**Kick-off: robot vacuum and mop with lidar**

We build floor robots under contract for appliance brands. They compare us with other makers every year, so this machine has to hold its place on use and on steady supply. They ask for a round-the-house robot that vacuums and mops in one pass and finds its way by lidar. Plan for 200,000 a year.

**Where it works.** Homes with hard floors and low carpet.
- At most 380 mm across, flexible bristles aside, and able to turn on the spot within that width.
- It passes under furniture with 110 mm of clearance.
- At most 4 kg without water, as people carry it upstairs.

**What it does**
- Suction of 3,500 Pa with the nozzle blocked.
- At least 300 ml of dust and 200 ml of water.
- It sweeps up to the foot of a wall.
- It travels at 0.25 m/s or more, climbs 10 degree ramps and crosses 18 mm door sills.
- It runs 80 minutes at its full 45 W from a 14.4 V pack, and recharges within 8 hours.

**What it must survive and notice**
- It stops at stairs.
- A push of 5 N anywhere on its front half registers as a contact.
- The lidar survives a knock against low furniture at full speed.

**What it mates with**
- The dock supplies 19 V at 1 A through two sprung contacts under the robot, 80 mm apart and 126 mm ahead of its centre. Parking may be 5 mm out in any direction.
- The emptying station seals on a flat frame, 66 by 34 mm, centred 147 mm behind the robot's centre on its underside.

**Care and supply.** Owners clean everything that hair wraps round without tools. The battery opens only with a tool. Motors, cells and bearings should have standard interfaces, so that we can change suppliers.

The designer's answer:

**What the brief fixes first**

Full of water and dust, a 3.6 kg robot weighs about 3.9 kg. A 10 degree ramp then asks 3.9 × 9.81 × sin 10° = 6.6 N, or 0.11 N m at each wheel of 34 mm radius. A knock at 0.3 m/s carries 3.9 × 0.3² / 2 = 0.18 J. If turret, shell and furniture together give about 3.5 mm, that peaks near 100 N.

Eighty minutes at 45 W is 60 Wh. One row of four 2.6 Ah cells holds 37 Wh and lasts 50 minutes. Eight 18650 cells, four in series and two in parallel, hold 14.4 × 5.2 = 75 Wh.

**A round body with the lidar on top**

A square front picks up better in corners. At 345 mm wide, though, its corners lie 244 mm from the centre, so it needs 488 mm to turn. A round body of 345 mm turns in its own width.

A scanner inside the nose would lose the view astern, so it looks out over the deck, near the centre. The glass face lies at 75.8 mm and the lens at 82 mm, and the cap brings the height to 97 mm. A fixed guard with four posts takes the knocks, because an exposed spinning cap would pass them to the scanner's thin bearing. Each 6 mm post can hide about 10 degrees of view.

The battery and main board fill the front, the wheels stand at the middle, and the roller runs just behind them. Dust, water and mop share one rear drawer, whose box is 204 mm wide. A bin lifted out from above would need an opening and a seal of that size in the deck. The drawer seals against the bay wall with two foam frames.

**Wheels that follow the floor**

Each 68 mm wheel hangs on a 54 mm trailing arm and drops through 28 degrees, which is 25 mm. A wheel of 72 mm would hit the deck at 70.3 mm.

An extension spring pulls a horn on the arm with about 17 N at a 32 mm lever: 17 × 32 / 54 = 10 N at the tyre. That must stay below the tyre's share of the weight, still to be worked out from the centre of mass, so that on a flat floor the arms lie on their upper stops and the mop and roller stay down.

A 370 motor drives through 12:48, 12:48 and 12:45 teeth, 60 to 1. The wheel gets 0.26 N m at 85 rpm, or 0.30 m/s. At a 0.8 N m peak the last mesh carries 0.8 / 0.018 = 44 N. With a form factor near 0.3 that is 44 / (4.6 × 0.8 × 0.3) = 40 MPa. Acetal yields near 65 MPa, but moist nylon near 45, so the nylon pinion's life under repeated stalls must be worked out, and the motor's current limit lowered if it falls short. The motor's sleeve is also the arm's pivot, so the leads hardly move. The output runs in a 688 bearing and the gear cases are glass-filled nylon.

**Getting over a sill**

Two skids under the nose rise at 35 degrees to 20 mm and meet the sill before the bumper does. The chassis step, the bumper's lower strip and the mop holder's nose slope too. With 20 N on the tyres and a grip of 0.7, the wheels push with 14 N, which lifts about 13 N up the skids at a friction of 0.2.

**Roller and side brushes**

The 39 mm roller floats on two pins 51 mm ahead of its axis and rises 5 mm. Fixed, it would lift the robot on carpet. Its 385 motor lies beside it. In line, motor and roller would reach 77 + 38 = 115 mm from the centre, and the wheel well begins at 99 mm. A compound gear and an idler bring 8 to 1, so the roller gets 0.06 N m at 1,250 rpm. That takes 7.9 W of the motor's 12 W.

Two side brushes turn on upright gear motors. Bent flat by the floor, their tips reach about 76 mm from axes 107 mm off centre, some 10 mm past the body's widest point.

**The air path**

A bought blower with a 50 mm impeller turns at 28,000 rpm, 73 m/s at the tips, and is rated at 4,000 Pa. Air passes the roller, a silicone bellows, the bin, the filter, a duct and the fan, and leaves by the side vents. I estimate 9 l/s, still to be tested. That is about 13 m/s at the bin's inlet, where a 1 mm grain of sand needs about 7. The fan's outlet, 18.4 by 13.2 mm, sees 37 m/s, so the exhaust duct widens to a foam behind the vents.

**Feeling its way**

The bumper moves 4 mm against a flat steel spring. Two levers work two microswitches and tell the side of a knock. Five infrared modules look through a window in the bumper, and six cliff sensors look down.

The front pair of cliff sensors lies 33 mm ahead of the caster's contact. Braking at 3.6 m/s² takes 13 mm, and a 50 ms reaction takes 15 mm.

The rear pair sits beside the drawer, 100 mm behind the centre and 20 mm behind the mop's front edge. The controller holds the robot to 0.1 m/s astern, so braking takes 1.4 mm and the reaction 5 mm, and the mop's front still stands on the floor.

**Materials and tools for 200,000 a year**

Shells, chassis, drawer and ducts are injection moulded ABS, mostly with 0.6 degrees of draft and radii in the wall corners. PC serves for the window and board shield, PC-ABS for the turret, and TPE for tyres, roller blades and rubbing strip. Gears are acetal and nylon. Flat springs and charging pads are stamped, and the caster's stem is cold headed. Foams, felt and flaps are die cut. The top is 3 mm toughened glass: it resists scratches but weighs 537 g.

**Leads, assembly and care**

One main board stands above the battery under a clear shield. Neighbouring sockets differ in series or pin count, so that a neighbour's lead does not fit. Leads to the lidar, keys and bumper have service loops, so they plug in while the shell is held 100 mm up.

The chassis takes caster, sensors, side drives, wheel arms, roller frame, fan, ducts and board, in that order. Then the drawer slides in, the top shell goes on with six screws from below, and the bumper follows. Battery, hatch, roller, brushes and glass come last.

The roller's guard unclips, the side brushes snap off and the caster pulls out, all without tools. Two screws hold the battery hatch.

**Check against the brief**

The model doesn't yet have the two changes that this list asks for before release: it still has a screw in each drive wheel and side gear motors with mountings of their own.

- **Size:** met, at 345 mm across and 97 mm high.
- **Mass:** met, at 3.6 kg dry.
- **Suction:** to be tested. The blower is rated at 4,000 Pa, but leaks at the seals take their share.
- **Dust and water:** met by geometry, about 360 ml and 240 ml.
- **Sweeping to the wall:** to be tested. The brushes reach some 10 mm past the robot's side, so it must follow a wall about that closely.
- **Speed:** met, at 0.30 m/s.
- **Ramp:** to be tested. The motors suffice, at 0.11 of 0.26 N m, but the grip depends on how much weight the mop takes off the wheels.
- **18 mm sill:** to be tested. The skids reach 20 mm, but the nose's load must be worked out against their 13 N of lift, and the caster and wheels must still mount the sill.
- **Low carpet:** open. The roller rises 5 mm, but the mop has no lift and drags its wet cloth over carpet. It needs a lift, unless the buyer agrees that owners take the mop off first.
- **Run time:** met, 75 / 45 = 1.67 h, or 100 minutes.
- **Recharge:** met, 5.2 Ah at 0.9 A takes 5.8 hours plus the final taper.
- **Stairs:** to be tested. Forwards, stopping takes 28 of the 33 mm. Just after reversing, the caster still points ahead and leaves only 17 mm, so the controller must hold 0.15 m/s, which takes 11 mm, until it has swung round. Astern it takes 6 of the 20 mm between the rear sensors and the mop's front edge. Without that pair the robot could back up only over floor it had just crossed, and it can't keep to that when set on its dock by hand.
- **5 N contact:** to be tested, above all at the bumper's ends. The spring gives about 3.4 N at full travel, before the switches.
- **Turret knock:** to be tested. The posts see about 33 MPa at 100 N, and stand only 1.1 mm clear of the spinning head.
- **Dock:** met. The pads are 23 by 17 mm, which allows 11 and 8 mm of error.
- **Emptying station:** the frame fits. It is 3.5 mm high, because at 3 mm two screw heads inside it would reach 0.2 mm past its sealing face. They lie 0.3 mm within it. How far the flap opens is to be tested.
- **Care:** partly missed. Roller, side brushes and caster come out by hand, but a screw holds each drive wheel. Wheel and well must change before release, so that each wheel comes off by hand: it has to slide 9.2 mm off its hexagon, and the well leaves it 4.5 mm. Whether the left one then clears the roller's gear case is still to be checked.
- **Battery access:** met, with two screws.
- **Standard interfaces:** partly missed. Wheel and roller motors, cells and bearings are standard, but the blower, scanner, water pump and side gear motors have mountings of their own. Before release the side brushes need a standard motor in our own gear case, whose 40 to 1 gearing is still to be laid out. Blowers, scanners and pumps share no standard mounting; would the buyer accept a second maker of each, working to the same drawing?

Some weak spots stay open. The bumper's 4 mm is shorter than the braking distance, so the robot must slow before obstacles that it sees; the force on those it misses is still to be worked out. Ahead of the fan, the air path narrows to 44 by 7 mm at the dust lid, which costs suction in open flow, and must widen if the flow test falls short. The first gear pair of each wheel drive is acetal on acetal and needs grease. There is no mechanical brake: the motor bridges short the wheel motors, so a robot without power may creep on a ramp. If gear friction can't hold it at 10 degrees, the wheel drives need a brake.

design.py (build123d, millimetres) builds the pieces and their assembly, and ends with product, the parts list, where each made piece names the folder of its shop programs. Its other words: bodies: what moves as one, the first standing still; joins: how the copies of a body hold; joints: a tree, each at 0 in the pose drawn; stops: copies that meet at the end of a range; couples: gears, screws, belts and cables; followers: pushed along until they touch; rolls: how it runs on the floor; springs: their two ends; cables: drawn only; order: each copy with the way it comes from, and how far; show: about six seconds of the product at work; along: threaded on before the wire is fixed; bends: pressed aside as the other moves; limbs: a latch, tab or flap that bends as part of its piece; yearly: how many are made in a year; spec: the ratings, loads, sizes and flows of such a product; drives: what moves each axis. Part 1 of 5:

FILE: design.py
"""Robot vacuum and mop with a lidar turret. The nose points to -y, the robot's left is +x.

Shells, frame and cassette have their origin on the floor under the robot's centre;
gear cases, gears and round pieces have theirs on their own axis, which is z.
"""
import functools
import math

from build123d import *


WALL, DRAFT = 2.2, 0.6
SHUT_OFF = 3  # the draft of a window's edge where the mould's halves shut on each other
LEAN = math.tan(math.radians(DRAFT))
COVE, THIN_COVE, RIB_COVE = 1, 0.8, 0.5  # radii in inside corners: half the wall, a quarter at ribs
SIDES = (1, -1)
PILOT, CLEAR, BOSS = 2.3, 3.2, 6  # for 2.9 tapping screws
SMALL_PILOT, SMALL_CLEAR, SMALL_BOSS = 1.8, 2.4, 4.8  # for 2.2 tapping screws
PRESS, BARB = 0.06, 0.5  # interference of a press fit in plastics; how far a snap arm catches
SNAP_T, SNAP_L, SNAP_ROOT = 0.8, 7.5, 1.5  # a snap arm's thickness and free length, and the block that a wing is rooted in
SHOULDER_D, SQUEEZE = 3.2, 0.2  # screws seat on shoulders, and squeeze rubber by no more than this

# Skin
OVERALL_R, HEIGHT = 172.5, 97
BODY_R, LIP_R, SEAM_Z, LIP_Z = 171, 170.3, 22, 74.6
GLASS_R, BEZEL_R, GLASS_Z, GLASS_T, TAPE_T = 156.5, 158.3, 75.8, 3, 0.5
DECK_TOP = GLASS_Z - GLASS_T - TAPE_T
DECK_Z, TROUGH_Z, EAVE_Z = 70.3, 70, 67.9
TROUGH = [(LIP_R, LIP_Z), (169.7, 75.5), (168.4, 75.5), (167.8, 74.2), (162.5, TROUGH_Z)]
BUMPER_END = [(4, 77), (19.5, 49), (4.5, 14)]  # the chevron, as y and z
SHELL_END = [(16.5, 77), (29, 48.5), (17, 21)]
WINDOW_Z, WINDOW_T = (34, 64), 1.9
WINDOW_GATE_W, GATE_ROOM = 14, 0.55  # the window's gate, and the room for its vestige
WINDOW_END = [(-7, 64), (4, 49), (-3, 34)]
RUB_Z, RUB_END, RUB_GROOVE, RUB_CORNER, WINDOW_CORNER = (25, 32), -5, 1, 2.5, 4
BUMPER_WALL, STRIP_Z, FLANGE_R = 3.2, 15, 155.5
STRIP_SCREWS, STRIP_SCREW_R, STRIP_SLOTS = (8.3, 52, 83), 165.8, (41, 66)
EYES, EYE_Z, EYE_W, EYE_H = (0, 36, -36, 68, -68), 49, 14, 8  # infrared modules behind the window
VENT_ROWS = [(62, 102.5), (54, 103.5), (46, 104.3), (38, 103.5), (30, 102.5)]  # height, first angle from the nose
VENT_PITCH, VENT_COUNT = 2, 12
SKIRT_END = 130
KEY_Y, KEY_W, KEY_L, KEY_PITCH = -107, 20, 51, 30
KEYS = [(0, KEY_Y + s * KEY_PITCH / 2) for s in SIDES]
KEY_BOARD_Z, KEY_SCREW_X, KEY_SWITCH_H, BOARD_T = 61.6, 17, 5.2, 1.6

# Turret and lidar
LIDAR = (0, -14)
COLLAR_D, CAP_D, CAP_Z, DISC_D, DISC_T, HEAD_D = 75, 71, 89, 66, 0.5, 60
LENS_ANGLE, LENS_Z = -60, 82
GUARD_POSTS, GUARD_POST_W, GUARD_POST_R = 4, 6, (31.1, 34.8)
GUARD_FOOT_R = 38  # its legs lean out
LIDAR_EARS, LIDAR_EAR_R, LIDAR_Z, LIDAR_BOSS_Z = (10, 105, 245), 43, 60.4, 64
LIDAR_MOTOR_R, LIDAR_MOTOR_ANGLE = 48, -45
BELT_Z, BELT_T, HEAD_PULLEY_R, MOTOR_PULLEY_R = 65.5, 1.5, 27, 4

# Chassis
FLOOR_Z, FLAT_R, RIM_R, STEP_R, LEDGE_Z, FRONT_R, RIM_Y = 10, 143, 170, 150.5, 17.6, 158.2, 14.5
FLOOR_TOP = FLOOR_Z + WALL
ROOT_Z = FLOOR_Z + WALL / 2
SILL, RAMP = 20, 35  # the highest threshold, and the slope of all that meets it
SKID_X, SKID_Y, SKID_Z = (2.4, 4.8), -168.3, (12.5, SILL + 0.6)  # two skids lift the nose before the bumper touches
RAMP_RISE = math.tan(math.radians(RAMP))
POSTS, POST_Z, POST_BORE = [(154, 21), (126, 80), (62, -118)], 56, 7
SPIGOT_D, SPIGOT_FLOAT, POST_CLEAR = 4.2, 0.4, 3.6  # the shell's spigots float in radial slots, as the two mouldings shrink; ISO 273 coarse holes
CLIFFS, CLIFF_L, CLIFF_W = [(17, 155.5), (76, 157)], 26, 9  # angle from the nose, radius
REAR_CLIFF = (112.3, 100)  # the third pair looks down behind the wheels, beside the cassette's bay
PAD, PAD_W, PAD_L, PAD_T, TAB_W, TAB_H = (40, -126), 23, 18, 0.4, 6, 8
PAD_FIELD, BRUSH_FIELD_R, BRUSH_LOBE, CREASE_R, BAY_SLOT = (26, 56, -138, -111), 31, (90, -88), 111, (109.5, 85)
HATCH, HATCH_T, HATCH_SCREW, HATCH_TAB_X = (82, -110, -16), 2, (30, -102), 50
WELL, WELL_Z = (74.2, -95, -27.8), 33  # battery well
BATTERY_LEAD, BATTERY_SOCKET, BATTERY_PLUG, BATTERY_TAB = (-64.4, -57), (14, 7, 9), (10, 4.6), (10, 50, 0.3)
CELL_D, CELL_L, CELLS = 18.4, 65, 8  # 18650 cells
SPEAKER, SPEAKER_D, SPEAKER_Z = (128, 58), 23, 17
BOARD_Z, BOARD_SCREWS = 44, [(58, -88), (16, -122)]
BOARD = [(76, -62), (-76, -62), (-76, -108), (-52, -108), (-52, -142), (52, -142), (52, -108), (76, -108)]
SOCKETS = {  # the main board's sockets: x, y, turn, pins
    "right wheel": (-67, -66, 0, 6), "right drop": (-55, -66, 0, 2), "battery": (-44, -67.5, 0, 3), "fan": (-30, -66, 0, 4), "lidar": (-15, -66, 0, 3),
    "roller": (-3, -66, 0, 2), "lidar motor": (18, -66, 0, 2), "speaker": (32, -66, 0, 2), "pump": (43, -66, 0, 3), "left drop": (55, -66, 0, 2), "left wheel": (67, -66, 0, 6),
    **{f"{hand} {name}": (s * x, y, turn, pins) for hand, s in (("left", 1), ("right", -1)) for name, (x, y, turn, pins) in {
        "brush": (71.5, -79, 90, 2), "side cliff": (71.5, -90, 90, 3), "bumper": (71.5, -101, 90, 2), "front cliff": (42, -137.5, 0, 3), "pad": (29, -137.5, 0, 2), "rear cliff": (47, -120, 90, 3)}.items()},
    "infrared": (0, -137.5, 0, 7), "keys": (17, -137.5, 0, 4), "service": (-17, -137.5, 0, 4),
}
PLUG_PITCH = {"battery": 3.96, "roller": 2.5, "pump": 2.5, "left brush": 2.5, "right brush": 2.5, "lidar motor": 1.5, "service": 1.5, "left rear cliff": 1.5, "right rear cliff": 1.5}  # JST VH, XH and ZH; the rest is PH, so that no neighbour's lead fits and does harm
KEY_SOCKET = (27, -134.5)
BAY_X, BAY_Y, BAY_WALL, BAY_TIP = 102.4, 67, 2.6, (119, 10)  # where its mouth begins to widen, and by how much
RAIL_X, LEAD = 105, 3  # the cassette finds its bay from so far aside, above or below
RUNNER_X, RUNNER_Y = (99.8, 101.4), (74, 120)  # over the cassette's side walls, clear of the fill plug's tab however it is turned

# Bumper mechanism
BUMP, SWING = 4, 0.6
NOSE_PEG, NOSE_PEG_D, END_PEG, PEG_D = (0, -164), 4.5, (160.4, -20.5), 3
LEAF_Y, LEAF_T, LEAF_Z, LEAF_H, LEAF_R, LEAF_TAB_W = -158.4, 0.3, 31, 8, 1.8, 6
LEAF_SCREW, LEAF_SEAT, LEAF_X, LEAF_RIB_X, LEAF_BITE = (0, -150.5), 42, 38, 35, 0.25
LEAF_FREE = 20  # free, its tab is bent so many degrees less than it sits: 3 mm, or 1.5 N, of preload
LEVER_Z, LEVER_H, LEVER_W, LEVER_POST = 23, 5, 3.6, 5.6
SWITCH_L, SWITCH_H, SWITCH_W, SWITCH_HOLES, SWITCH_TIP = 12.8, 6.5, 5.8, [(-3.25, -4.6), (3.25, -4.6)], (9, 3.5)
SWITCH_PRESSED = 0.9  # height of the leaf's tip when pressed; it trips at 1.8

# Caster
CASTER, CASTER_WELL_R, CASTER_ROOF, CASTER_TOP = (0, -124), 25, 28, 38
TRAIL, CASTER_D, CASTER_W, STEM_D, STEM_Z = 8, 20, 19, 4, 21.2
BUSH_D, BUSH_Z, BUSH_ARM_X, BUSH_ARM_W, BUSH_BARB_W, THRUST_T = 7.6, (27, 41), (5.8, 7), 3.6, 2.3, 0.8

# Wheels and their arms
TRACK, WHEEL_D, WHEEL_W, RIM_D, LUGS = 225, 68, 18, 58, 20
AXLE_Z = WHEEL_D / 2
ARM_X, ARM_L, DROP = 122.5, 54, 28
WHEEL_MID = TRACK / 2 - ARM_X
WELL_X, WELL_Y, WELL_STEP = (99, 142), (-70.5, 38), (124, 25)
HOOD_Z, HOOD_EARS = 60, [((112, 44.7), 270), ((92.3, -33), 0), ((148.7, -8), 180)]  # place, way to the wall
JOURNAL_D, STUB_D = 27.6, 8
HORN_R, HORN_W, HORN_PEG_D, SPRING_D, SPRING_X, SPRING_POST_Y, SPRING_POST_D = 33, 6, 3.2, 6.4, 130.7, 21.5, 4
HORN_STOP_R, DROP_SWITCH, UP_STOPS = 28.5, (117.5, -ARM_L - SWITCH_TIP[0]), (-6, 4)
CAM_R, CAM_W, CAM_HOLDS = 25.2, 9, 22  # the cam holds the drop switch for so many degrees of the arm; its ramp lets it trip at 24

# Gearing: module, teeth, profile shift
PINION, FINE_WHEEL, COARSE_PINION = (0.6, 12, 0.3), (0.6, 48, -0.3), (0.8, 12, 0.3)
WHEEL_GEAR, IDLER, ROLLER_GEAR = (0.8, 45, -0.3), (0.8, 33, -0.3), (0.8, 24, 0.3)
BACKLASH, CASE_WALL, PIN_D, PIN_Z, SHAFT_FLAT = 0.1, 1.8, 2, 0.9, 0.3
FINE_W, COARSE_W, GEAR_GAP = 3.3, 4.6, 0.4
TIER = [2.3, 2.3 + FINE_W + GEAR_GAP, 2.3 + 2 * (FINE_W + GEAR_GAP)]
AXLE_D, AXLE_HEX, HEX_L = 8, 6.8, 8
CROWN, CROWN_TAPER = (2.7, 5), 10  # the roller's hexagon: its straight and its whole length, and the taper between
BEARING_688, BEARING_684, BEARING_6805 = (8, 16, 5), (4, 9, 4), (25, 37, 7)
BOSS_L, BEARING_LIP = 5, 1.2  # the output bearing lies between a lip of the case and its gear
BEARING_Z = BEARING_LIP - BOSS_L
WHEEL_MOTOR, ROLLER_MOTOR = (24.4, 31), (27.7, 38)  # 370 and 385 cans
WHEEL_FACE, ROLLER_FACE = (6.4, 2, 3, 17), (10, 2.3, 2.5, 16)  # the standard RS-370 and RS-385 faces: boss, shaft, screws and their spacing

# Side brushes
BRUSH, BRUSH_ANGLES = (107, -96), (-33.5, -23)
HUB_D, HUB_Z, KNEE, SLOPE = 24, (10, 16.4), (27, 4), 32
TUFT_L, TUFT_IN, TUFT_STIFF, TUFT_W, TUFT_T = 51, 8, 5, 5, 1.6
SIDE_MOTOR, SIDE_EARS, SIDE_DRIVE_Z, SIDE_EAR_Z, SQUARE = (92, -88), [(87, -107), (123.5, -80.5)], 21, 25, 4.4

# Roller
ROLLER_Y, ROLLER_D, CORE_D, CORE_BORE, CORE_X, TWIST, TUFTS, TUFT_PITCH = 38, 39, 21, 14.4, 68, 36, 10, 6.6
ROLLER_Z = ROLLER_D / 2
ARCH_R, CHAMBER_X, FRAME_X, SKIRT_Z, CAP_END, IDLE_D = 21, 75, 77, 13, -96.3, 13
END_PLAY, ROLLER_TILT = (0.3, 0.6), 8  # at the drive and the idle end; tilted so far, the roller slides off its hexagon
GUARD, GUARD_Z, CLIP_X, LIP_SCREWS, LIP_Y, GUARD_TAB = (-86, 90, 10, 65), 4, 52, (22, 64), 60, (34, 60, 70)
STIRRUP_Y, TONGUE, GUARD_SWING = 11.6, 1.2, 7  # the guard hangs in two stirrups, and unhooks when swung down so far
FRAME_PIVOT_Y, FRAME_ARMS, FRAME_PIN_D, SINK, FLOAT = -13, [(-76, -1), (17, 1)], 4.4, 1.3, 5.5
ROLLER_MOTOR_AT, CASE_EARS = (-4, 42), [(50.8, 41.6), (60.5, 29)]
SPOUT_X, SPOUT_Z, SPOUT_SEAT, SPOUT_END, BEAD = 30, (24, 41), 61.15, 63.4, (1, 0.9)
NECK, FOLD, FOLD_SIDE, FOLD_T = 1.8, 8, 6, 0.6  # how far the bellows' neck and fold stand off the spout, the fold more at the sides
STOP, STOP_Z = (20, 38), 50

# Fan and duct
FAN, FAN_Z, FAN_EARS, FAN_SEAT, INLET_D = (-54, -8), (42, 58), [(-17, 0), (-73, -43), (-32, -48.5)], 41, 28
DUCT_X, DUCT_Z, MOUTH_Z, DUCT_SCREW, DUCT_WALL = (-57, -7), (59, 68.6), (53.5, 60.5), (-54, -51), 1.5
MOUTH_FLOOR = 50
OUTLET_X, OUTLET_Y, FAN_WALL, GASKET_T, GASKET_GAP = (-89, -67.8), 18, 1.4, 2, 1.4
EXHAUST_Z, EXHAUST_MOUTH, EXHAUST_FOAM_T = (30, 48.3, 66.2), (-143, 29, 72), 6  # its floor at the vents and over the roller, and its rim; its end
EXHAUST_SCREW, EXHAUST_PEG = (-113.5, 70.3), (-134.4, 48)

# Cassette and mop
BIN_X, BIN_Y, BIN_R, BIN_TOP, DUST_X, DUST_R, DUST_Y = 102, 72, 168.7, 61, 64, 155, 150
RAIL_Z = SEAM_Z + 0.2
COVER_TOP = BIN_TOP + 2
SOCKET, SOCKET_W, SOCKET_L, SOCKET_Z = (40, 97), 20, 16, 15
KEY_PEG, KEY_PEG_D = (-96, 84), 3.6
PORT, PORT_FRAME, FLAP_SCREW, FLAP_T = (22, 139, 149), (33, 130, 164), (14, 135.5), 1.5
PLINTH, PLINTH_Z, PLINTH_RAMP = [(52, 131), (64, 170)], 9, (28, 52, 118)
GRIP_X, GRIP_Y, GRIP_Z = 16, 158.7, (24, 42)  # the finger's pocket under the latch
DRIP_Y, DRIP_X, DRIPS = 83, 90, [(x, 84) for x in (-60, 0, 60)]
PUMP, PUMP_D, NIPPLES, CONTACT_X, CONTACT_Z, CONTACT_W, CONTACT_H = (90, 87), 15, [(69, DRIP_Y), (69, 91)], 78, 55, 14, 6
PUMP_Z, PUMP_H, PUMP_ROOM_Y, BARB_Z, NIPPLE_Z, FILL, FILL_D = 15.4, 34, 98, 45, 21, (-83, 100), 14
LID_HINGE, LID_X, LID_END, FILTER, FILTER_Z, FILTER_H = (74.9, 65.4), 66, 131, (55.5, 78, 120), 45, 8
LID_PLUG, LID_GAP, LID_SEAL_W, LID_SEAL_T = (57.5, 76, 124.5), 2, 2.9, 2.5  # foam fills the gap round the lid's plug
LID_CATCH_X, LID_BRIDGE = 44, (30, 1.3)  # two lugs catch the lid's edge where slots let it bend
LATCH_HINGE, LATCH_X, LATCH_SPRING_Y, LATCH_SEAT, LATCH_TURN = (138.5, 65.6), 16, 145.5, 57, 3.8
MOP_Z, CLOTH_T = 5, 3  # the cloth as the floor presses it; free, its pile stands 1 mm further


# ---- Places ----

def polar(angle, r, about=(0, 0)):
    return (about[0] + r * math.cos(math.radians(angle)), about[1] + r * math.sin(math.radians(angle)))


def rim(angle, r):
    """The point at r, so many degrees from the nose toward the robot's left."""
    return polar(angle - 90, r)


def heading(a, b):
    return math.degrees(math.atan2(b[1] - a[1], b[0] - a[0]))


def both(*points):
    return [(s * x, y) for x, y in points for s in SIDES]


def skin(z):
    """Radius of the side wall at height z."""
    return BODY_R + (LIP_R - BODY_R) * (z - SEAM_Z) / (LIP_Z - SEAM_Z)


def centres(a, b):
    return a[0] * (a[1] + b[1]) / 2


def tip(gear):
    return gear[0] * (gear[1] / 2 + 1 + gear[2])


def meet(a, ra, b, rb):
    """The point ra from a and rb from b, to the right of the way from a to b."""
    d = math.dist(a, b)
    return polar(heading(a, b) - math.degrees(math.acos((ra * ra + d * d - rb * rb) / (2 * ra * d))), ra, a)


def meshed(turn, at, gear, other_at, other):
    """How the other gear is turned so that its gap meets this gear's tooth."""
    way = heading(at, other_at)
    return way + 180 + (way - turn) * gear[1] / other[1] - 180 / other[1]


AXLE = (ARM_L, 0)
FIRST = polar(22, centres(PINION, FINE_WHEEL))
SECOND = meet(FIRST, centres(PINION, FINE_WHEEL), AXLE, centres(COARSE_PINION, WHEEL_GEAR))
ARM_DEPTH, ROLLER_CASE_DEPTH = TIER[2] + COARSE_W + 0.7, TIER[1] + COARSE_W + 0.7
ARM_SCREWS = [(36, 21.8), (11.2, -15.6), (-10.9, 6.3), (72.2, 12.7)]
ARM_MOTOR_TURN = 100
HORN_ANGLE = 90 + DROP / 2
ROLLER_OUT = (ROLLER_Y - ROLLER_MOTOR_AT[0], ROLLER_Z - ROLLER_MOTOR_AT[1])
IDLER_AT = polar(116, centres(IDLER, ROLLER_GEAR), ROLLER_OUT)
COMPOUND_AT = meet((0, 0), centres(PINION, FINE_WHEEL), IDLER_AT, centres(COARSE_PINION, IDLER))
ROLLER_CASE_SCREWS = [(16, 14.7), (-13.4, -2.4), (28.3, -31), (50.2, -7.5)]
ROLLER_MOTOR_TURN = 60
DROP_SWITCH_Z = AXLE_Z + CAM_R + SWITCH_PRESSED
STOP_LIFTED = ROLLER_Z + (STOP_Z - ROLLER_Z) * math.cos(math.radians(FLOAT)) + (STOP[1] + 0.8 - FRAME_PIVOT_Y) * math.sin(math.radians(FLOAT))
LEVER_PIVOT = rim(37, 149)
LEVER_TIP = rim(27.5, skin(LEVER_Z) - BUMPER_WALL - LEVER_W / 2)
LIDAR_SCREWS = [polar(a, LIDAR_EAR_R) for a in LIDAR_EARS]
LIDAR_MOTOR = polar(LIDAR_MOTOR_ANGLE, LIDAR_MOTOR_R)
STRIP_POINTS = both(*(rim(a, STRIP_SCREW_R) for a in STRIP_SCREWS))
CLIFF_PLACES = [Location((*rim(s * a, r), 0), s * a) for a, r in CLIFFS for s in SIDES] + [Location((*p, 0), 90) for p in both(REAR_CLIFF)]
SADDLES = [(x + way * 4.2, way) for x, way in FRAME_ARMS]
CAP_SCREWS = [(x + way * 6.5, FRAME_PIVOT_Y) for x, way in SADDLES]
CAP_SEAT = ROLLER_Z + FRAME_PIN_D / 2 + 0.15


def bumper_switch_place(side):
    """The switch lies behind its lever, and its leaf presses the lever out."""
    pivot, end = [(side * x, y) for x, y in (LEVER_PIVOT, LEVER_TIP)]
    place = Location((*pivot, LEVER_Z + LEVER_H / 2), heading(pivot, end))
    return place * Rot(0 if side > 0 else 180, 0, 0) * Pos(11, -LEVER_W / 2 - SWITCH_TIP[1] + 0.05, 0)


# ---- Sketches ----

def discs(d, *points):
    with BuildSketch() as sketch:
        with Locations(*(points or [(0, 0)])):
            Circle(d / 2)
    return sketch.sketch


def ring(outer, inner, *points):
    return discs(outer, *points) - discs(inner, *points)


def poly(*points, r=0):
    with BuildSketch() as sketch:
        clockwise = sum((b[0] - a[0]) * (b[1] + a[1]) for a, b in zip(points, points[1:] + points[:1])) > 0
        Polygon(*(points[::-1] if clockwise else points), align=None)
        if r:
            fillet(sketch.vertices(), r)
    return sketch.sketch


def rect(x0, x1, y0, y1, r=0):
    return poly((x0, y0), (x1, y0), (x1, y1), (x0, y1), r=r)


def tiles(w, h, *points, r=0):
    return Sketch() + [rect(x - w / 2, x + w / 2, y - h / 2, y + h / 2, r) for x, y in points or [(0, 0)]]


def hull(*circles):
    """A belt round circles (x, y, r), listed anticlockwise."""
    ways = [heading(a, b) - math.degrees(math.acos((a[2] - b[2]) / math.dist(a[:2], b[:2]))) for a, b in zip(circles, circles[1:] + circles[:1])]
    with BuildSketch() as sketch:
        with BuildLine():
            for k, (c, following) in enumerate(zip(circles, circles[1:] + circles[:1])):
                sweep = (ways[k] - ways[k - 1]) % 360
                ThreePointArc(*(polar(ways[k] - sweep * f, c[2], c) for f in (1, 0.5, 0)))
                Line(polar(ways[k], c[2], c), polar(ways[k], following[2], following))
        make_face()
    return sketch.sketch


def slot(w, a, b):
    return hull((*a, w / 2), (*b, w / 2))


def sector(r0, r1, a0, a1):
    with BuildSketch() as sketch:
        with BuildLine():
            for r in (r0, r1):
                ThreePointArc(*(rim(a, r) for a in (a0, (a0 + a1) / 2, a1)))
            for a in (a0, a1):
                Line(rim(a, r0), rim(a, r1))
        make_face()
    return sketch.sketch


def hexagon(flats):
    return poly(*(polar(60 * k, flats / math.sqrt(3)) for k in range(6)))


def pair(outline):
    return outline + outline.mirror(Plane.YZ)


def rounded(outline, r):
    """The outline with a radius at its outside corners."""
    return offset(offset(outline, -r, mode=Mode.PRIVATE), r, mode=Mode.PRIVATE)


def spokes(outline, count, first=0):
    return Sketch() + [Rot(0, 0, first + 360 * k / count) * outline for k in range(count)]


def teeth(module, count, shift):
    """Involute spur teeth of 20 degrees, with one tooth on +x."""
    pressure = math.radians(20)
    pitch, base = module * count / 2, module * count / 2 * math.cos(pressure)
    top, root = tip((module, count, shift)), pitch - module * (1.25 - shift)
    involute = lambda a: math.tan(a) - a
    thick = module * (math.pi / 2 + 2 * shift * math.tan(pressure)) - BACKLASH
    half = lambda r: math.degrees(thick / 2 / pitch + involute(pressure) - involute(math.acos(min(base / r, 1))))
    low = max(base, root)
    flank = (low, (low + top) / 2, top)
    edges = []
    for k in range(count):
        at = 360 * k / count
        for s in SIDES:
            edges.append(Edge.make_three_point_arc(*(polar(at + s * half(r), r) for r in flank)))
            if low > root:
                edges.append(Edge.make_line(polar(at + s * half(low), low), polar(at + s * half(low), root)))
        edges.append(Edge.make_line(polar(at - half(top), top), polar(at + half(top), top)))
        edges.append(Edge.make_line(polar(at + half(low), root), polar(at + 360 / count - half(low), root)))
    return Face(Wire(edges))


# ---- Features, for use inside BuildPart ----

def pad(outline, z0, z1, draft=DRAFT, on=Plane.XY, mode=Mode.ADD):
    """Extrudes an outline from z0 to z1; it narrows on the way by the draft."""
    way = on.z_dir * math.copysign(1, z1 - z0)
    prisms = extrude(on.offset(z0) * Sketch(outline.faces()), abs(z1 - z0), way, mode=Mode.PRIVATE).solids()
    if draft:
        base = Plane(on.offset(z0).origin, z_dir=way)
        prisms = [p.draft([f for f in p.faces() if abs(f.normal_at().dot(way)) < 0.5], base, draft) for p in prisms]
    add(Compound(prisms) if mode == Mode.INTERSECT else list(prisms), mode=mode)


def pocket(outline, z0, z1, draft=DRAFT, on=Plane.XY):
    pad(outline, z0, z1, draft, on, Mode.SUBTRACT)


def block(outline, z0, z1, on=Plane.XY, mode=Mode.ADD):
    """An extrusion without draft."""
    pad(outline, z0, z1, 0, on, mode)


def hole(outline, z0, z1, on=Plane.XY):
    pad(outline, z0, z1, 0, on, Mode.SUBTRACT)


def at_height(shape, z):
    return shape.edges().filter_by(lambda e: all(abs((e @ t).Z - z) < 0.01 for t in (0, 0.5, 1)))


def creases(shape, least=40):
    """The inside corners at which two faces turn by so many degrees or more."""
    normals = {}
    for face in shape.faces():
        for edge in face.edges():
            normals.setdefault(edge, []).append(face.normal_at(edge @ 0.5))
    return ShapeList(edge for edge, (a, *b) in normals.items() if b and a.get_angle(b[0]) >= least and shape.is_inside(edge @ 0.5 + (a - b[0]) * 0.02))


def basin(outline, z0, z1, draft=DRAFT, r=COVE):
    """A pocket whose walls meet its floor in a radius."""
    with BuildPart() as room:
        pad(outline, z0, z1, draft)
        fillet(at_height(room.part, z1), r)
    add(room.part, mode=Mode.SUBTRACT)


def rooted(outline, z0, z1, floor=None, draft=DRAFT, r=COVE):
    """A wall or boss that meets its floor in a radius; the floor lies at z0, or further on."""
    floor = z0 if floor is None else floor
    under = floor - math.copysign(0.5, z1 - z0)
    with BuildPart() as wall:
        pad(outline, z0, z1, draft)
        block(discs(1000), under, floor)
        fillet(at_height(wall.part, floor).filter_by(lambda e: e.length < 3000), r)
        hole(Sketch(wall.faces().filter_by(Plane.XY).filter_by_position(Axis.Z, floor - 0.01, floor + 0.01)), 0, under - floor)
    add(wall.part)


def turned(profile, at=(0, 0), span=(180, 540), mode=Mode.ADD):
    """Revolves a profile (r, z) about an upright axis, between two angles from the nose."""
    start = Plane((*at, 0), (*rim(span[0], 1), 0), (*rim(span[0] - 90, 1), 0))
    revolve(start * (poly(*profile) if isinstance(profile, list) else profile), Axis((*at, 0), (0, 0, 1)), span[1] - span[0], mode=mode)


def lead_in(d, z, way, at=(0, 0), size=0.4):
    """Chamfers the mouth of a bore that starts at z and runs up or down."""
    turned([(0, z), (d / 2 + size, z), (d / 2, z + way * size), (0, z + way * size)], at, mode=Mode.SUBTRACT)


def pointed(d, z, way, size=0.5):
    """Chamfers the end of a spigot that starts at z and runs up or down."""
    turned([(d / 2 - size, z), (d / 2 + 0.3, z), (d / 2 + 0.3, z + way * (size + 0.3))], mode=Mode.SUBTRACT)


def ahead_of(edge):
    """The side view of all that lies ahead of a chevron."""
    return poly((-200, edge[0][1]), *edge, (-200, edge[-1][1]))


def snap_arms(w, h, root, free_end, catch, ramp_end):
    """Frees an arm at each end of a block w by h, from its root to its free end, with a barb whose face lies at catch."""
    hole(pair(rect(w / 2 - 2 * SNAP_T, w / 2 - SNAP_T, -h, h)), root, free_end)
    block(pair(poly((w / 2 - 0.4, catch), (w / 2 + 0.1 + BARB, catch), (w / 2, ramp_end), (w / 2 - 0.4, ramp_end))), -h / 4, h / 4, Plane.XZ)


def snap_wings(w, h, catch, end):
    """The arms of a panel connector: rooted at its leading end, they point back at the panel and spring out behind it."""
    way = math.copysign(1, end - catch)
    hole(pair(rect(w / 2 - 2 * SNAP_T, w, -h, h)), catch - way * 0.4, catch)
    snap_arms(w, h, end - way * SNAP_ROOT, catch, catch, catch + way * 2.5)


def mirrored(piece):
    with BuildPart() as part:
        add(piece.mirror(Plane.YZ))
    return part.part


def plain(outline, z0, z1, on=Plane.XY, draft=0):
    with BuildPart() as part:
        pad(outline, z0, z1, draft, on)
    return part.part


def lathed(profile):
    with BuildPart() as part:
        turned(profile)
    return part.part


ACROSS = Plane.YZ
ALONG = Plane.XZ  # its offsets run toward the nose


# ---- Top shell, keys and turret ----

def key_outline(grow=0):
    half = (KEY_L - KEY_W) / 2
    return slot(KEY_W + 2 * grow, (0, KEY_Y - half), (0, KEY_Y + half))


def vent(angle, z):
    """One opening, seen from the side, from where its core comes."""
    return poly(*((rim(angle + u, BODY_R)[1], z + v) for u, v in ((-0.6, -1.2), (0.6, -1.2), (0.2, 2), (-0.2, 2))))


def skirt_inside(z):
    return skin(z) - WALL - (z - SEAM_Z) * 0.004


DOOR_Z = EAVE_Z + 1.5


def doorway():
    """Where the cassette passes the rear wall; the lintel is chamfered."""
    with BuildPart() as part:
        pad(sector(164, 180, SKIRT_END - 0.2, 360.2 - SKIRT_END), SEAM_Z - 1, DOOR_Z)
        turned([(160, 0), (181, 0), (181, DOOR_Z), (skin(DOOR_Z), DOOR_Z), (skin(DOOR_Z) - 1.5, EAVE_Z), (160, EAVE_Z)], mode=Mode.INTERSECT)
    return part.part


def make_top_shell():
    lidar_bosses = [(LIDAR[0] + x, LIDAR[1] + y) for x, y in LIDAR_SCREWS]
    key_bosses = both((KEY_SCREW_X, KEY_Y))
    with BuildPart() as louvres:
        for z, first in VENT_ROWS:
            turned([(skin(z) + 0.2, z - 2.2), (skin(z) - 0.7, z - 2), (skin(z) + 0.2, z + 4.5)], span=(first - 0.8, first + VENT_PITCH * (VENT_COUNT - 0.6)))
    vents = plain(Sketch() + [vent(first + VENT_PITCH * k, z) for z, first in VENT_ROWS for k in range(VENT_COUNT)], 125, 180, ACROSS)
    chevron = plain(ahead_of(SHELL_END), 130, 180, ACROSS)
    with BuildPart() as runners:  # hold the cassette down
        sole, mouth = COVER_TOP + 0.3, RUNNER_Y[1] + 1
        rooted(pair(rect(*RUNNER_X, *RUNNER_Y)), DECK_Z, sole, r=THIN_COVE)
        hole(poly((mouth - 10, sole), (mouth, sole), (mouth, EAVE_Z)), -RAIL_X, RAIL_X, ACROSS)
    with BuildPart() as skirt:
        turned([(BODY_R, SEAM_Z), *TROUGH, (BEZEL_R + 0.4, TROUGH_Z), (BEZEL_R - 0.6, DECK_Z + 1), (155.6, DECK_Z + 1), (155.7, EAVE_Z),
                (163.3, EAVE_Z), (skirt_inside(71.5), 71.5), (skirt_inside(SEAM_Z), SEAM_Z)], span=(88, 272))
        fillet(creases(skirt.part, 35).filter_by(lambda e: e.radius > BEZEL_R + 1), COVE)
        add(doorway(), mode=Mode.SUBTRACT)
        for cut in (chevron, louvres.part, vents):
            add([cut, cut.mirror(Plane.YZ)], mode=Mode.SUBTRACT)
    with BuildPart() as part:
        turned([(0, DECK_Z), (BEZEL_R, DECK_Z), (BEZEL_R - 0.15, GLASS_Z - 0.4), (GLASS_R + 0.7, GLASS_Z - 0.4), (GLASS_R + 0.6, DECK_TOP), (0, DECK_TOP)], span=(0, 360))
        fillet(creases(part.part), RIB_COVE)
        add(skirt.part)
        pad(discs(BOSS + 0.6, *both(*POSTS)), DECK_Z, POST_Z)
        block(discs(SPIGOT_D, *both(*POSTS)), POST_Z, POST_Z - 0.8)  # spigots into the posts
        pad(discs(BOSS, *lidar_bosses), DECK_Z, LIDAR_BOSS_Z)
        pad(discs(SMALL_BOSS, *key_bosses), DECK_Z, KEY_BOARD_Z + BOARD_T)
        block(key_outline(5.4) - key_outline(4.1), DECK_Z, DECK_Z - 2)  # locates the keypad
        add(runners.part)
        pad(tiles(1.8, 12, (STOP[0], STOP[1] - 2)), DECK_Z, STOP_LIFTED)  # stops the roller frame
        pad(tiles(5, 1.6, *both((DROP_SWITCH[0], DROP_SWITCH[1] - 2.5))), DECK_Z, DROP_SWITCH_Z + SWITCH_H + 0.05, 2)  # back the drop switches
        stiffeners = rect(-85, 85, -70.7, -69.3) + pair(rect(49.3, 50.7, -140, -70)) + rect(0, 90, 54.3, 55.7) + rect(59.3, 60.7, -70, 55)
        block(stiffeners, DECK_Z, DECK_Z - 2.5)
        hole(discs(COLLAR_D + 0.3, LIDAR) + key_outline(1.8), DECK_Z - 1, DECK_TOP)
        hole(tiles(2 * GATE_ROOM, 4, (KEY_W / 2 + 1.6, KEY_Y)), DECK_Z, DECK_TOP)  # clears the key panel's gate
        pocket(discs(PILOT + 0.1, *both(*POSTS)), POST_Z - 0.8, DECK_Z, 0.8)
        pocket(discs(PILOT + 0.1, *lidar_bosses), LIDAR_BOSS_Z, DECK_Z + 0.6, 0.8)
        hole(discs(SMALL_PILOT, *key_bosses), KEY_BOARD_Z, DECK_Z + 0.6)
    return part.part


def make_glass():
    with BuildPart() as part:
        block(discs(2 * GLASS_R), 0, GLASS_T)
        chamfer(part.edges().group_by(Axis.Z)[-1], 0.4)
        hole(discs(COLLAR_D + 0.6, LIDAR) + key_outline(0.3), 0, GLASS_T)
    return part.part


TAPE_D, TAPE_HOLE, TAPE_KEY = 2 * GLASS_R - 2, COLLAR_D + 4, 3


def make_glass_tape():
    return plain(discs(TAPE_D) - discs(TAPE_HOLE, LIDAR) - key_outline(TAPE_KEY), 0, TAPE_T)


def make_key_panel():
    with BuildPart() as part:
        pad(key_outline(1.5), DECK_Z, GLASS_Z - GLASS_T - 0.05, 1.5)
        pad(key_outline(), DECK_TOP, GLASS_Z, 1.5)
        chamfer(part.edges().group_by(Axis.Z)[-1], 0.3)
        pocket(key_outline(-1.4), DECK_Z, GLASS_Z - 1.8, 1.5)
        pad(discs(2.4, *KEYS), GLASS_Z - 1, DECK_Z, 2)  # press the keypad's plungers
        hole(tiles(10, 1, (0, KEY_Y)), GLASS_Z - 0.3, GLASS_Z)  # the groove between the two keys
    return part.part


def make_keypad():
    seat = KEY_BOARD_Z + BOARD_T
    with BuildPart() as part:
        block(key_outline(4), seat, DECK_Z)
        pocket(key_outline(2.2), seat, DECK_Z - 1, 1.5)
        block(discs(4, *KEYS), seat + KEY_SWITCH_H + 0.25, DECK_Z - 0.5)  # plungers, clear of the switches
    return part.part


KEY_BOARD = (-22, 34, KEY_Y - 31, KEY_Y + 31)


def make_key_board():
    return plain(rect(*KEY_BOARD) - discs(SMALL_CLEAR, *both((KEY_SCREW_X, KEY_Y))), 0, BOARD_T)


def make_turret_guard():
    r, ear_z = COLLAR_D / 2, LIDAR_Z + 2
    with BuildPart() as legs:
        turned([(35.6, DECK_Z), (r, DECK_Z), (GUARD_FOOT_R, ear_z), (35.8, ear_z)])
        pad(Sketch() + [sector(30, 45, angle + 82.5, angle + 97.5) for angle in LIDAR_EARS], DECK_Z, ear_z, 1, mode=Mode.INTERSECT)
    inner, outer = GUARD_POST_R
    half, top = GUARD_POST_W / 2, HEIGHT - 2.3
    with BuildPart() as post:  # flared at its root; the cap sits on its shoulder
        block(pair(poly((0, 75), (half + 2, 75), (half + 2, 76.6), (half, 78.6), (half - (top - 78.6) * LEAN, top), (0, top))), inner - 1, outer, ACROSS)
        turned([(inner, 75), (outer, 75), (outer - 0.15, CAP_Z), (33, CAP_Z), (32.95, top - COVE), (32.95 - COVE, top), (inner + 0.2, top)], mode=Mode.INTERSECT)
    with BuildPart() as part:
        turned([(31, 73.8), (31, 75.6), (35.8, 76.7), (r - 0.4, 76.5), (r - 0.1, GLASS_Z), (r, DECK_Z), (35.6, DECK_Z), (35.5, 73.8)])
        add(legs.part)
        block(Sketch() + [slot(8, at, polar(angle, 41)) + sector(36.5, 41, angle + 84, angle + 96) for angle, at in zip(LIDAR_EARS, LIDAR_SCREWS)], ear_z, LIDAR_BOSS_Z)
        with PolarLocations(0, GUARD_POSTS):
            add(post.part)
        hole(discs(CLEAR, *LIDAR_SCREWS), ear_z, LIDAR_BOSS_Z)
    return part.part


def make_turret_cap():
    r = CAP_D / 2
    with BuildPart() as part:
        turned([(0, HEIGHT - 2.3), (33, HEIGHT - 2.3), (33.06, CAP_Z), (r, CAP_Z), (r - 0.1, HEIGHT - 1.2), (r - 1.5, HEIGHT),
                (DISC_D / 2 + 0.1, HEIGHT), (DISC_D / 2 + 0.1, HEIGHT - DISC_T), (0, HEIGHT - DISC_T)])
        fillet(at_height(part.part, HEIGHT - 2.3), COVE)
    return part.part


def make_cap_disc():
    return plain(discs(DISC_D), 0, DISC_T)



LIDAR_BEARING_Z = LIDAR_Z + 3


def make_lidar_base():
    with BuildPart() as part:
        block(hull((0, 0, 34), (*LIDAR_MOTOR, 13)) + [slot(9, at, polar(heading((0, 0), at), 30)) for at in LIDAR_SCREWS], LIDAR_Z, LIDAR_Z + 2)
        block(discs(28), LIDAR_Z, LIDAR_BEARING_Z)
        block(discs(BEARING_6805[0]), LIDAR_Z, LIDAR_BEARING_Z + BEARING_6805[2])
        block(tiles(40, 30, (6, -2), r=3), LIDAR_Z - 1.6, LIDAR_Z)  # its board
        block(tiles(12, 5, (4, -14)), LIDAR_Z - 6, LIDAR_Z - 1)  # its socket
        hole(discs(CLEAR, *LIDAR_SCREWS) + discs(6.2, LIDAR_MOTOR), LIDAR_Z, LIDAR_Z + 2)
    return part.part


def make_lidar_head():
    r, low, bearing = HEAD_D / 2, LIDAR_BEARING_Z, BEARING_6805
    with BuildPart() as part:
        turned([(bearing[1] / 2, low), (HEAD_PULLEY_R + 1.2, low), (HEAD_PULLEY_R + 1.2, BELT_Z - 0.9), (HEAD_PULLEY_R, BELT_Z - 0.9), (HEAD_PULLEY_R, BELT_Z + 0.9),
                (r, BELT_Z + 0.9), (r, 92), (r - 1.5, 93.5), (0, 93.5), (0, low + bearing[2] + 1), (17, low + bearing[2] + 1), (17, low + bearing[2]), (bearing[1] / 2, low + bearing[2])])
        for angle, window in ((LENS_ANGLE, slot(9.4, (-3.5, LENS_Z), (3.5, LENS_Z))), (LENS_ANGLE - 80, discs(6, (0, LENS_Z)))):
            hole(window, 26, 31, Plane((0, 0, 0), (*polar(angle + 90, 1), 0), (*polar(angle, 1), 0)))
    return part.part


def make_lidar_lens():
    with BuildPart() as part:
        with BuildSketch() as profile:
            with BuildLine():
                Polyline((0, 3.2), (0, 0), (4.4, 0), (4.4, 1.8))
                RadiusArc((4.4, 1.8), (0, 3.2), -7.7)
            make_face()
        turned(profile.sketch)
    return part.part


def make_lidar_motor():
    with BuildPart() as part:
        turned([(0, -12.5), (11.7, -12.5), (12.2, -12), (12.2, 0), (3.1, 0), (3.1, 1.6), (1.03, 1.6), (1.03, -8), (0, -8)])
    return part.part


def make_lidar_pulley():
    z, r = BELT_Z - LIDAR_Z, MOTOR_PULLEY_R
    return lathed([(0, -7.9), (1, -7.9), (1, z - 2), (r + 1.4, z - 2), (r + 1.4, z - 0.9), (r, z - 0.9), (r, z + 0.9), (r + 1.4, z + 0.9), (r + 1.4, z + 2), (0, z + 2)])


def make_lidar_belt():
    loop = lambda grow: hull((0, 0, HEAD_PULLEY_R + grow), (*LIDAR_MOTOR, MOTOR_PULLEY_R + grow))
    return plain(loop(BELT_T) - loop(0), -BELT_T / 2, BELT_T / 2)


# ---- Bumper ----

FRONT_SPAN = (-100, 100)
BOSS_TOP = SEAM_Z + 8.5


def band(z0, z1, inner, outer):
    return [(skin(z0) + inner, z0), (skin(z0) + outer, z0), (skin(z1) + outer, z1), (skin(z1) + inner, z1)]


def window_band(grow, outer):
    (top, _), (point, mid), (foot, _) = WINDOW_END
    low, high = WINDOW_Z[0] - grow, WINDOW_Z[1] + grow
    with BuildPart() as part:
        turned(band(low - 1, high + 1, -WINDOW_T, outer), span=FRONT_SPAN)
        block(poly((-200, high), (top + grow, high), (point + grow, mid), (foot + grow, low), (-200, low), r=WINDOW_CORNER + grow), -180, 180, ACROSS, Mode.INTERSECT)
    return part.part


def rub_band(profile):
    with BuildPart() as part:
        turned(profile, span=FRONT_SPAN)
        block(rect(-200, RUB_END, *RUB_Z, RUB_CORNER), -180, 180, ACROSS, Mode.INTERSECT)
    return part.part


def facing(angle):
    """Upright and square to the radius at that angle from the nose."""
    return Plane((0, 0, 0), (*rim(angle + 90, 1), 0), (*rim(angle, 1), 0))


def strip_lugs(d, reach):
    return Sketch() + [slot(d, at, polar(heading((0, 0), at), reach, at)) for at in STRIP_POINTS]


def make_bumper():
    with BuildPart() as ribs:  # the spring bears on these
        pad(pair(rect(LEAF_RIB_X - 0.9, LEAF_RIB_X + 0.9, -164.8, LEAF_Y - LEAF_T + LEAF_BITE + 0.38)), 72, LEAF_Z - 1)
        turned([(0, 0), (170, 0), (170, 73), (167.7, 73), (162.5, 69), (0, 69)], mode=Mode.INTERSECT)
    with BuildPart() as part:
        turned([(BODY_R, SEAM_Z), *TROUGH, (FLANGE_R, TROUGH_Z), (FLANGE_R, EAVE_Z), (163.3, EAVE_Z), (skin(71) - BUMPER_WALL, 71), (BODY_R - BUMPER_WALL, SEAM_Z)], span=FRONT_SPAN)
        fillet(creases(part.part, 35), THIN_COVE)
        pad(strip_lugs(5.2, 1.2), SEAM_Z, BOSS_TOP, -DRAFT)
        for angle in (s * a for a in STRIP_SCREWS for s in SIDES):  # flat roofs over the bosses, for their lifters
            turned([(162.5, EAVE_Z), (168, EAVE_Z), (168, 72), (166.5, 72), (162.5, 69)], span=(angle - 1.2, angle + 1.2))
        add(ribs.part)
        block(ahead_of(BUMPER_END), -180, 180, ACROSS, Mode.INTERSECT)
        add([window_band(0.15, 1), rub_band(band(*RUB_Z, -RUB_GROOVE, 1))], mode=Mode.SUBTRACT)
        half = math.degrees((WINDOW_GATE_W / 2 + 1) / BODY_R)
        turned(band(WINDOW_Z[0] - GATE_ROOM, WINDOW_Z[0], -WINDOW_T, 1), span=(-half, half), mode=Mode.SUBTRACT)  # a pocket under the window's gate
        for angle in EYES:
            window, seat = tiles(EYE_W, EYE_H, (0, EYE_Z), r=1), skin(EYE_Z) - BUMPER_WALL
            hole(window, seat - 1, seat + 4, facing(angle))
            if angle:  # flared toward its slide
                extrude(facing(angle).offset(seat - 0.2) * window, 5, (*rim(90 * round(angle / 90), 1), 0), mode=Mode.SUBTRACT)
        hole(discs(SMALL_PILOT, *STRIP_POINTS), SEAM_Z, BOSS_TOP - 1.5)
        fillet(creases(part.part).filter_by(lambda e: abs(abs((e @ 0.5).X) - LEAF_RIB_X) < 1 and 30 < e.length < 50), RIB_COVE)
    return part.part


def make_bumper_window():
    return window_band(0, 0)


def make_rubbing_strip():
    low, high = RUB_Z
    return rub_band([(skin(low) - RUB_GROOVE, low), (skin(low) + 0.4, low), (OVERALL_R, low + 1.4), (OVERALL_R - 0.07, high - 1.2), (skin(high) + 0.5, high), (skin(high) - RUB_GROOVE, high)])


def under_ramp(lift):
    """The side view of all that lies under the skids' slope, lifted."""
    return poly((SKID_Y - 10, SILL + lift + 10 * RAMP_RISE), (SKID_Y + 20, SILL + lift - 20 * RAMP_RISE), (SKID_Y - 10, 0))


def skid_notch(grow=0):
    return rect(-SKID_X[1] - 0.4 - grow, SKID_X[1] + 0.4 + grow, -180, -150)


NOTCH_Z, BRIDGE_Y, STRIP_LIFT, NOSE_WALL = SKID_Z[1] + 0.3, -FRONT_R - BUMP - 0.2, 0.4, 2.4
LAND_Y = -169  # the slope ends in a land, clear of the bumper's gate

def make_bumper_strip():
    top = STRIP_Z + WALL
    with BuildPart() as nose:
        block(under_ramp(STRIP_LIFT + NOSE_WALL), -70, 70, ACROSS)
        pad(skid_notch(2) & rect(-20, 20, -180, BRIDGE_Y), STRIP_Z, SEAM_Z + 1)
        turned([(FLANGE_R + 1, top - 0.5), (168, top - 0.5), (169.5, SEAM_Z), (167.4, SEAM_Z), (167.4, SEAM_Z + 1), (FLANGE_R + 1, SEAM_Z + 1)], mode=Mode.INTERSECT)
    with BuildPart() as part:
        turned([(FLANGE_R, STRIP_Z), (169, STRIP_Z), (BODY_R - 0.1, SEAM_Z - 1), (BODY_R - 0.1, SEAM_Z), (168.6, SEAM_Z), (167.4, top), (FLANGE_R, top)], span=FRONT_SPAN)
        fillet(creases(part.part), COVE)
        add(nose.part)
        pad(discs(6.6, *STRIP_POINTS), top - 0.5, SEAM_Z)
        pocket(skid_notch(), STRIP_Z, NOTCH_Z)
        block(discs(PEG_D, *both(END_PEG)), top, SEAM_Z - 0.5)
        block(discs(NOSE_PEG_D, NOSE_PEG), NOTCH_Z - 2.5, SEAM_Z + 1)
        block(ahead_of(BUMPER_END), -180, 180, ACROSS, Mode.INTERSECT)
        hole(under_ramp(STRIP_LIFT) + rect(-175, LAND_Y, STRIP_Z, SEAM_Z + 1), -70, 70, ACROSS)
        hole(Sketch() + [place * tiles(CLIFF_L + 2, CLIFF_W + 4, r=2) for place in CLIFF_PLACES] + discs(38, *both(BRUSH)), STRIP_Z, SEAM_Z - 2)
        hole(pair(Sketch() + [slot(1.6, rim(a, 162), rim(a, 166.4)) for a in STRIP_SLOTS]), STRIP_Z, top + COVE)
        pocket(discs(4.7, *STRIP_POINTS), STRIP_Z, SEAM_Z - 1.8)
        hole(discs(SMALL_CLEAR, *STRIP_POINTS), STRIP_Z, SEAM_Z)
    return part.part


LEAF_TAB_END = LEAF_SCREW[1] + 4.5


def make_bumper_spring():
    front, knee = LEAF_Y - LEAF_T, (LEAF_Y + LEAF_R, LEAF_SEAT - LEAF_R)
    with BuildPart() as part:
        block(rect(-LEAF_X, LEAF_X, LEAF_Z, LEAF_Z + LEAF_H), -LEAF_Y, -front, ALONG)
        bend = ring(2 * (LEAF_R + LEAF_T), 2 * LEAF_R, knee) & rect(front - 1, knee[0], knee[1], LEAF_SEAT + 1)
        tab = rect(front, LEAF_Y, LEAF_Z + 1, knee[1]) + bend + rect(knee[0], LEAF_TAB_END, LEAF_SEAT, LEAF_SEAT + LEAF_T)
        block(tab, -LEAF_TAB_W / 2, LEAF_TAB_W / 2, ACROSS)
        hole(discs(CLEAR, LEAF_SCREW), LEAF_SEAT - 1, LEAF_SEAT + 1)
    return part.part


def make_bumper_lever():
    with BuildPart() as part:
        pad(discs(9.4) + slot(LEVER_W, (0, 0), (math.dist(LEVER_PIVOT, LEVER_TIP), 0)), 0, LEVER_H)
        hole(discs(LEVER_POST + 0.25), 0, LEVER_H)
        lead_in(LEVER_POST + 0.25, 0, 1)
    return part.part


def make_switch():
    with BuildPart() as part:
        block(rect(-SWITCH_L / 2, SWITCH_L / 2, -SWITCH_H, 0) - discs(2.1, *SWITCH_HOLES), -SWITCH_W / 2, SWITCH_W / 2)
        block(rect(-SWITCH_L / 2, -4, 0, 1), -SWITCH_W / 2, SWITCH_W / 2)
        hole(rect(-6, -4, 0, 0.3), -1.8, 1.8)  # holds the leaf's root
        block(tiles(0.9, 2, *((x, -SWITCH_H - 1) for x in (-5, 0, 5))), -0.2, 0.2)  # terminals
    return part.part


def switch_leaf(x, y):
    return plain(poly((-6, 0), (-4, 0), (x, y - 0.3), (x + 1, y - 0.6), (x + 1.1, y - 0.3), (x, y), (-4, 0.3), (-6, 0.3)), -1.8, 1.8)


def make_switch_leaf():
    return switch_leaf(*SWITCH_TIP)


def make_pressed_leaf():
    return switch_leaf(SWITCH_TIP[0], SWITCH_PRESSED)


def make_infrared_module():
    with BuildPart() as part:
        block(tiles(EYE_W, EYE_H, r=1), -0.3, 1)
        block(tiles(EYE_W + 4, EYE_H + 3, r=1), -3, -0.3)
    return part.part


CLIFF_NOSE, CLIFF_STEP = (CLIFF_L - 3.6, CLIFF_W - 2.4), 1


def make_cliff_sensor():
    catch = CLIFF_STEP - 0.05
    with BuildPart() as part:
        block(tiles(CLIFF_L - 0.2, CLIFF_W - 0.2, r=1), WALL, WALL + 8.5)
        block(tiles(*CLIFF_NOSE), 0, WALL)
        hole(pair(rect(CLIFF_NOSE[0] / 2, CLIFF_L, -CLIFF_W, CLIFF_W)), WALL, catch + SNAP_L)  # the arms hang from the top of the body
        snap_arms(*CLIFF_NOSE, catch + SNAP_L, 0, catch, 0)
        hole(discs(4.6, (-6, 0), (6, 0)), 0, 1.2)  # emitter and receiver
    return part.part


# ---- Chassis ----

def inside_floor(depth, rear_r, front_r, top=80):
    """All that lies above the underside, from depth inside it."""
    slope = (SEAM_Z - 1 - FLOOR_Z) / (RIM_R - FLAT_R)
    knee = (FLAT_R - 0.2 * depth, FLOOR_Z + depth)
    edge = min(knee[0] + (SEAM_Z - knee[1]) / slope, rear_r)
    outer = [(edge, knee[1] + (edge - knee[0]) * slope)] + ([(rear_r, SEAM_Z)] if edge < rear_r else [])
    with BuildPart() as relief:
        foot, step = knee[0] - 0.5, STEP_R - depth - 0.1
        turned([(foot, 0), (foot, knee[1]), (step, knee[1] + (step - foot) * RAMP_RISE), (STEP_R - depth, LEDGE_Z + depth), (front_r, LEDGE_Z + depth), (front_r, 90), (190, 90), (190, 0)], span=FRONT_SPAN)
        block(rect(-200, 200, -200, RIM_Y + depth), -1, 91, mode=Mode.INTERSECT)
    with BuildPart() as part:
        turned([(0, knee[1]), knee, *outer, (rear_r, top), (0, top)])
        add(relief.part, mode=Mode.SUBTRACT)
    return part.part


def wheel_well(grow=0):
    (x0, x1), (y0, y1), (xs, ys) = WELL_X, WELL_Y, WELL_STEP
    return poly((x0 - grow, y0 - grow), (x1 + grow, y0 - grow), (x1 + grow, ys + grow), (xs + grow, ys + grow), (xs + grow, y1 + grow), (x0 - grow, y1 + grow), r=1.5 + grow)


def hatch_outline(grow=0):
    return rect(-HATCH[0] - grow, HATCH[0] + grow, HATCH[1] - grow, HATCH[2] + grow, 5 + grow)


def battery_well(grow=0):
    return rect(-WELL[0] - grow, WELL[0] + grow, WELL[1] - grow, WELL[2] + grow, 2 + grow)


def brush_dish(grow=0):
    return [(0, FLOOR_Z - 1 + grow), (25.9 + grow * 0.3, FLOOR_Z - 1 + grow), (14 + grow * 0.4, LEDGE_Z + grow), (0, LEDGE_Z + grow)]


def brush_field():
    """The shallow recess round each side brush; it runs on over the hatch."""
    return pair(discs(2 * BRUSH_FIELD_R, BRUSH) - rect(0, 140, -140, BRUSH_LOBE[1]) + discs(26, BRUSH_LOBE))


def inlet_window():
    return spout(NECK)


def bush_socket(grow=0):
    return discs(BUSH_D + 2 * grow, CASTER) + tiles(2 * (BUSH_ARM_X[1] + grow), BUSH_ARM_W + 2 * grow, CASTER)


def contact_window():
    return tiles(CONTACT_W, CONTACT_H, (CONTACT_X, CONTACT_Z))


def sound_holes(d=1.8):
    return discs(d, SPEAKER, *(polar(72 * k + 18, 5, SPEAKER) for k in range(5)))


SCOOP_Z = 16.4


def tab_scoops(grow=0):
    """Room for a fingertip behind each of the guard's tabs."""
    return pair(rect(GUARD_TAB[0] - 1.2 - grow, GUARD_TAB[1] + 1.2 + grow, BAY_Y - 2, BIN_Y))


def pad_slots():
    return tiles(TAB_W + 0.1, PAD_T + 0.7, *((x, y + s * (PAD_L / 2 + 0.6 - 0.35)) for x, y in both(PAD) for s in SIDES))


SWITCH_SCREWS, SWITCH_PEGS = [[tuple((bumper_switch_place(s) * Pos(*at, 0)).position)[:2] for s in SIDES] for at in SWITCH_HOLES]
SWITCH_SEAT = LEVER_Z + LEVER_H / 2 - SWITCH_W / 2
REST_Y = 6
REST_Z = ROLLER_Z - 5 - (REST_Y - FRAME_PIVOT_Y) * math.tan(math.radians(SINK))
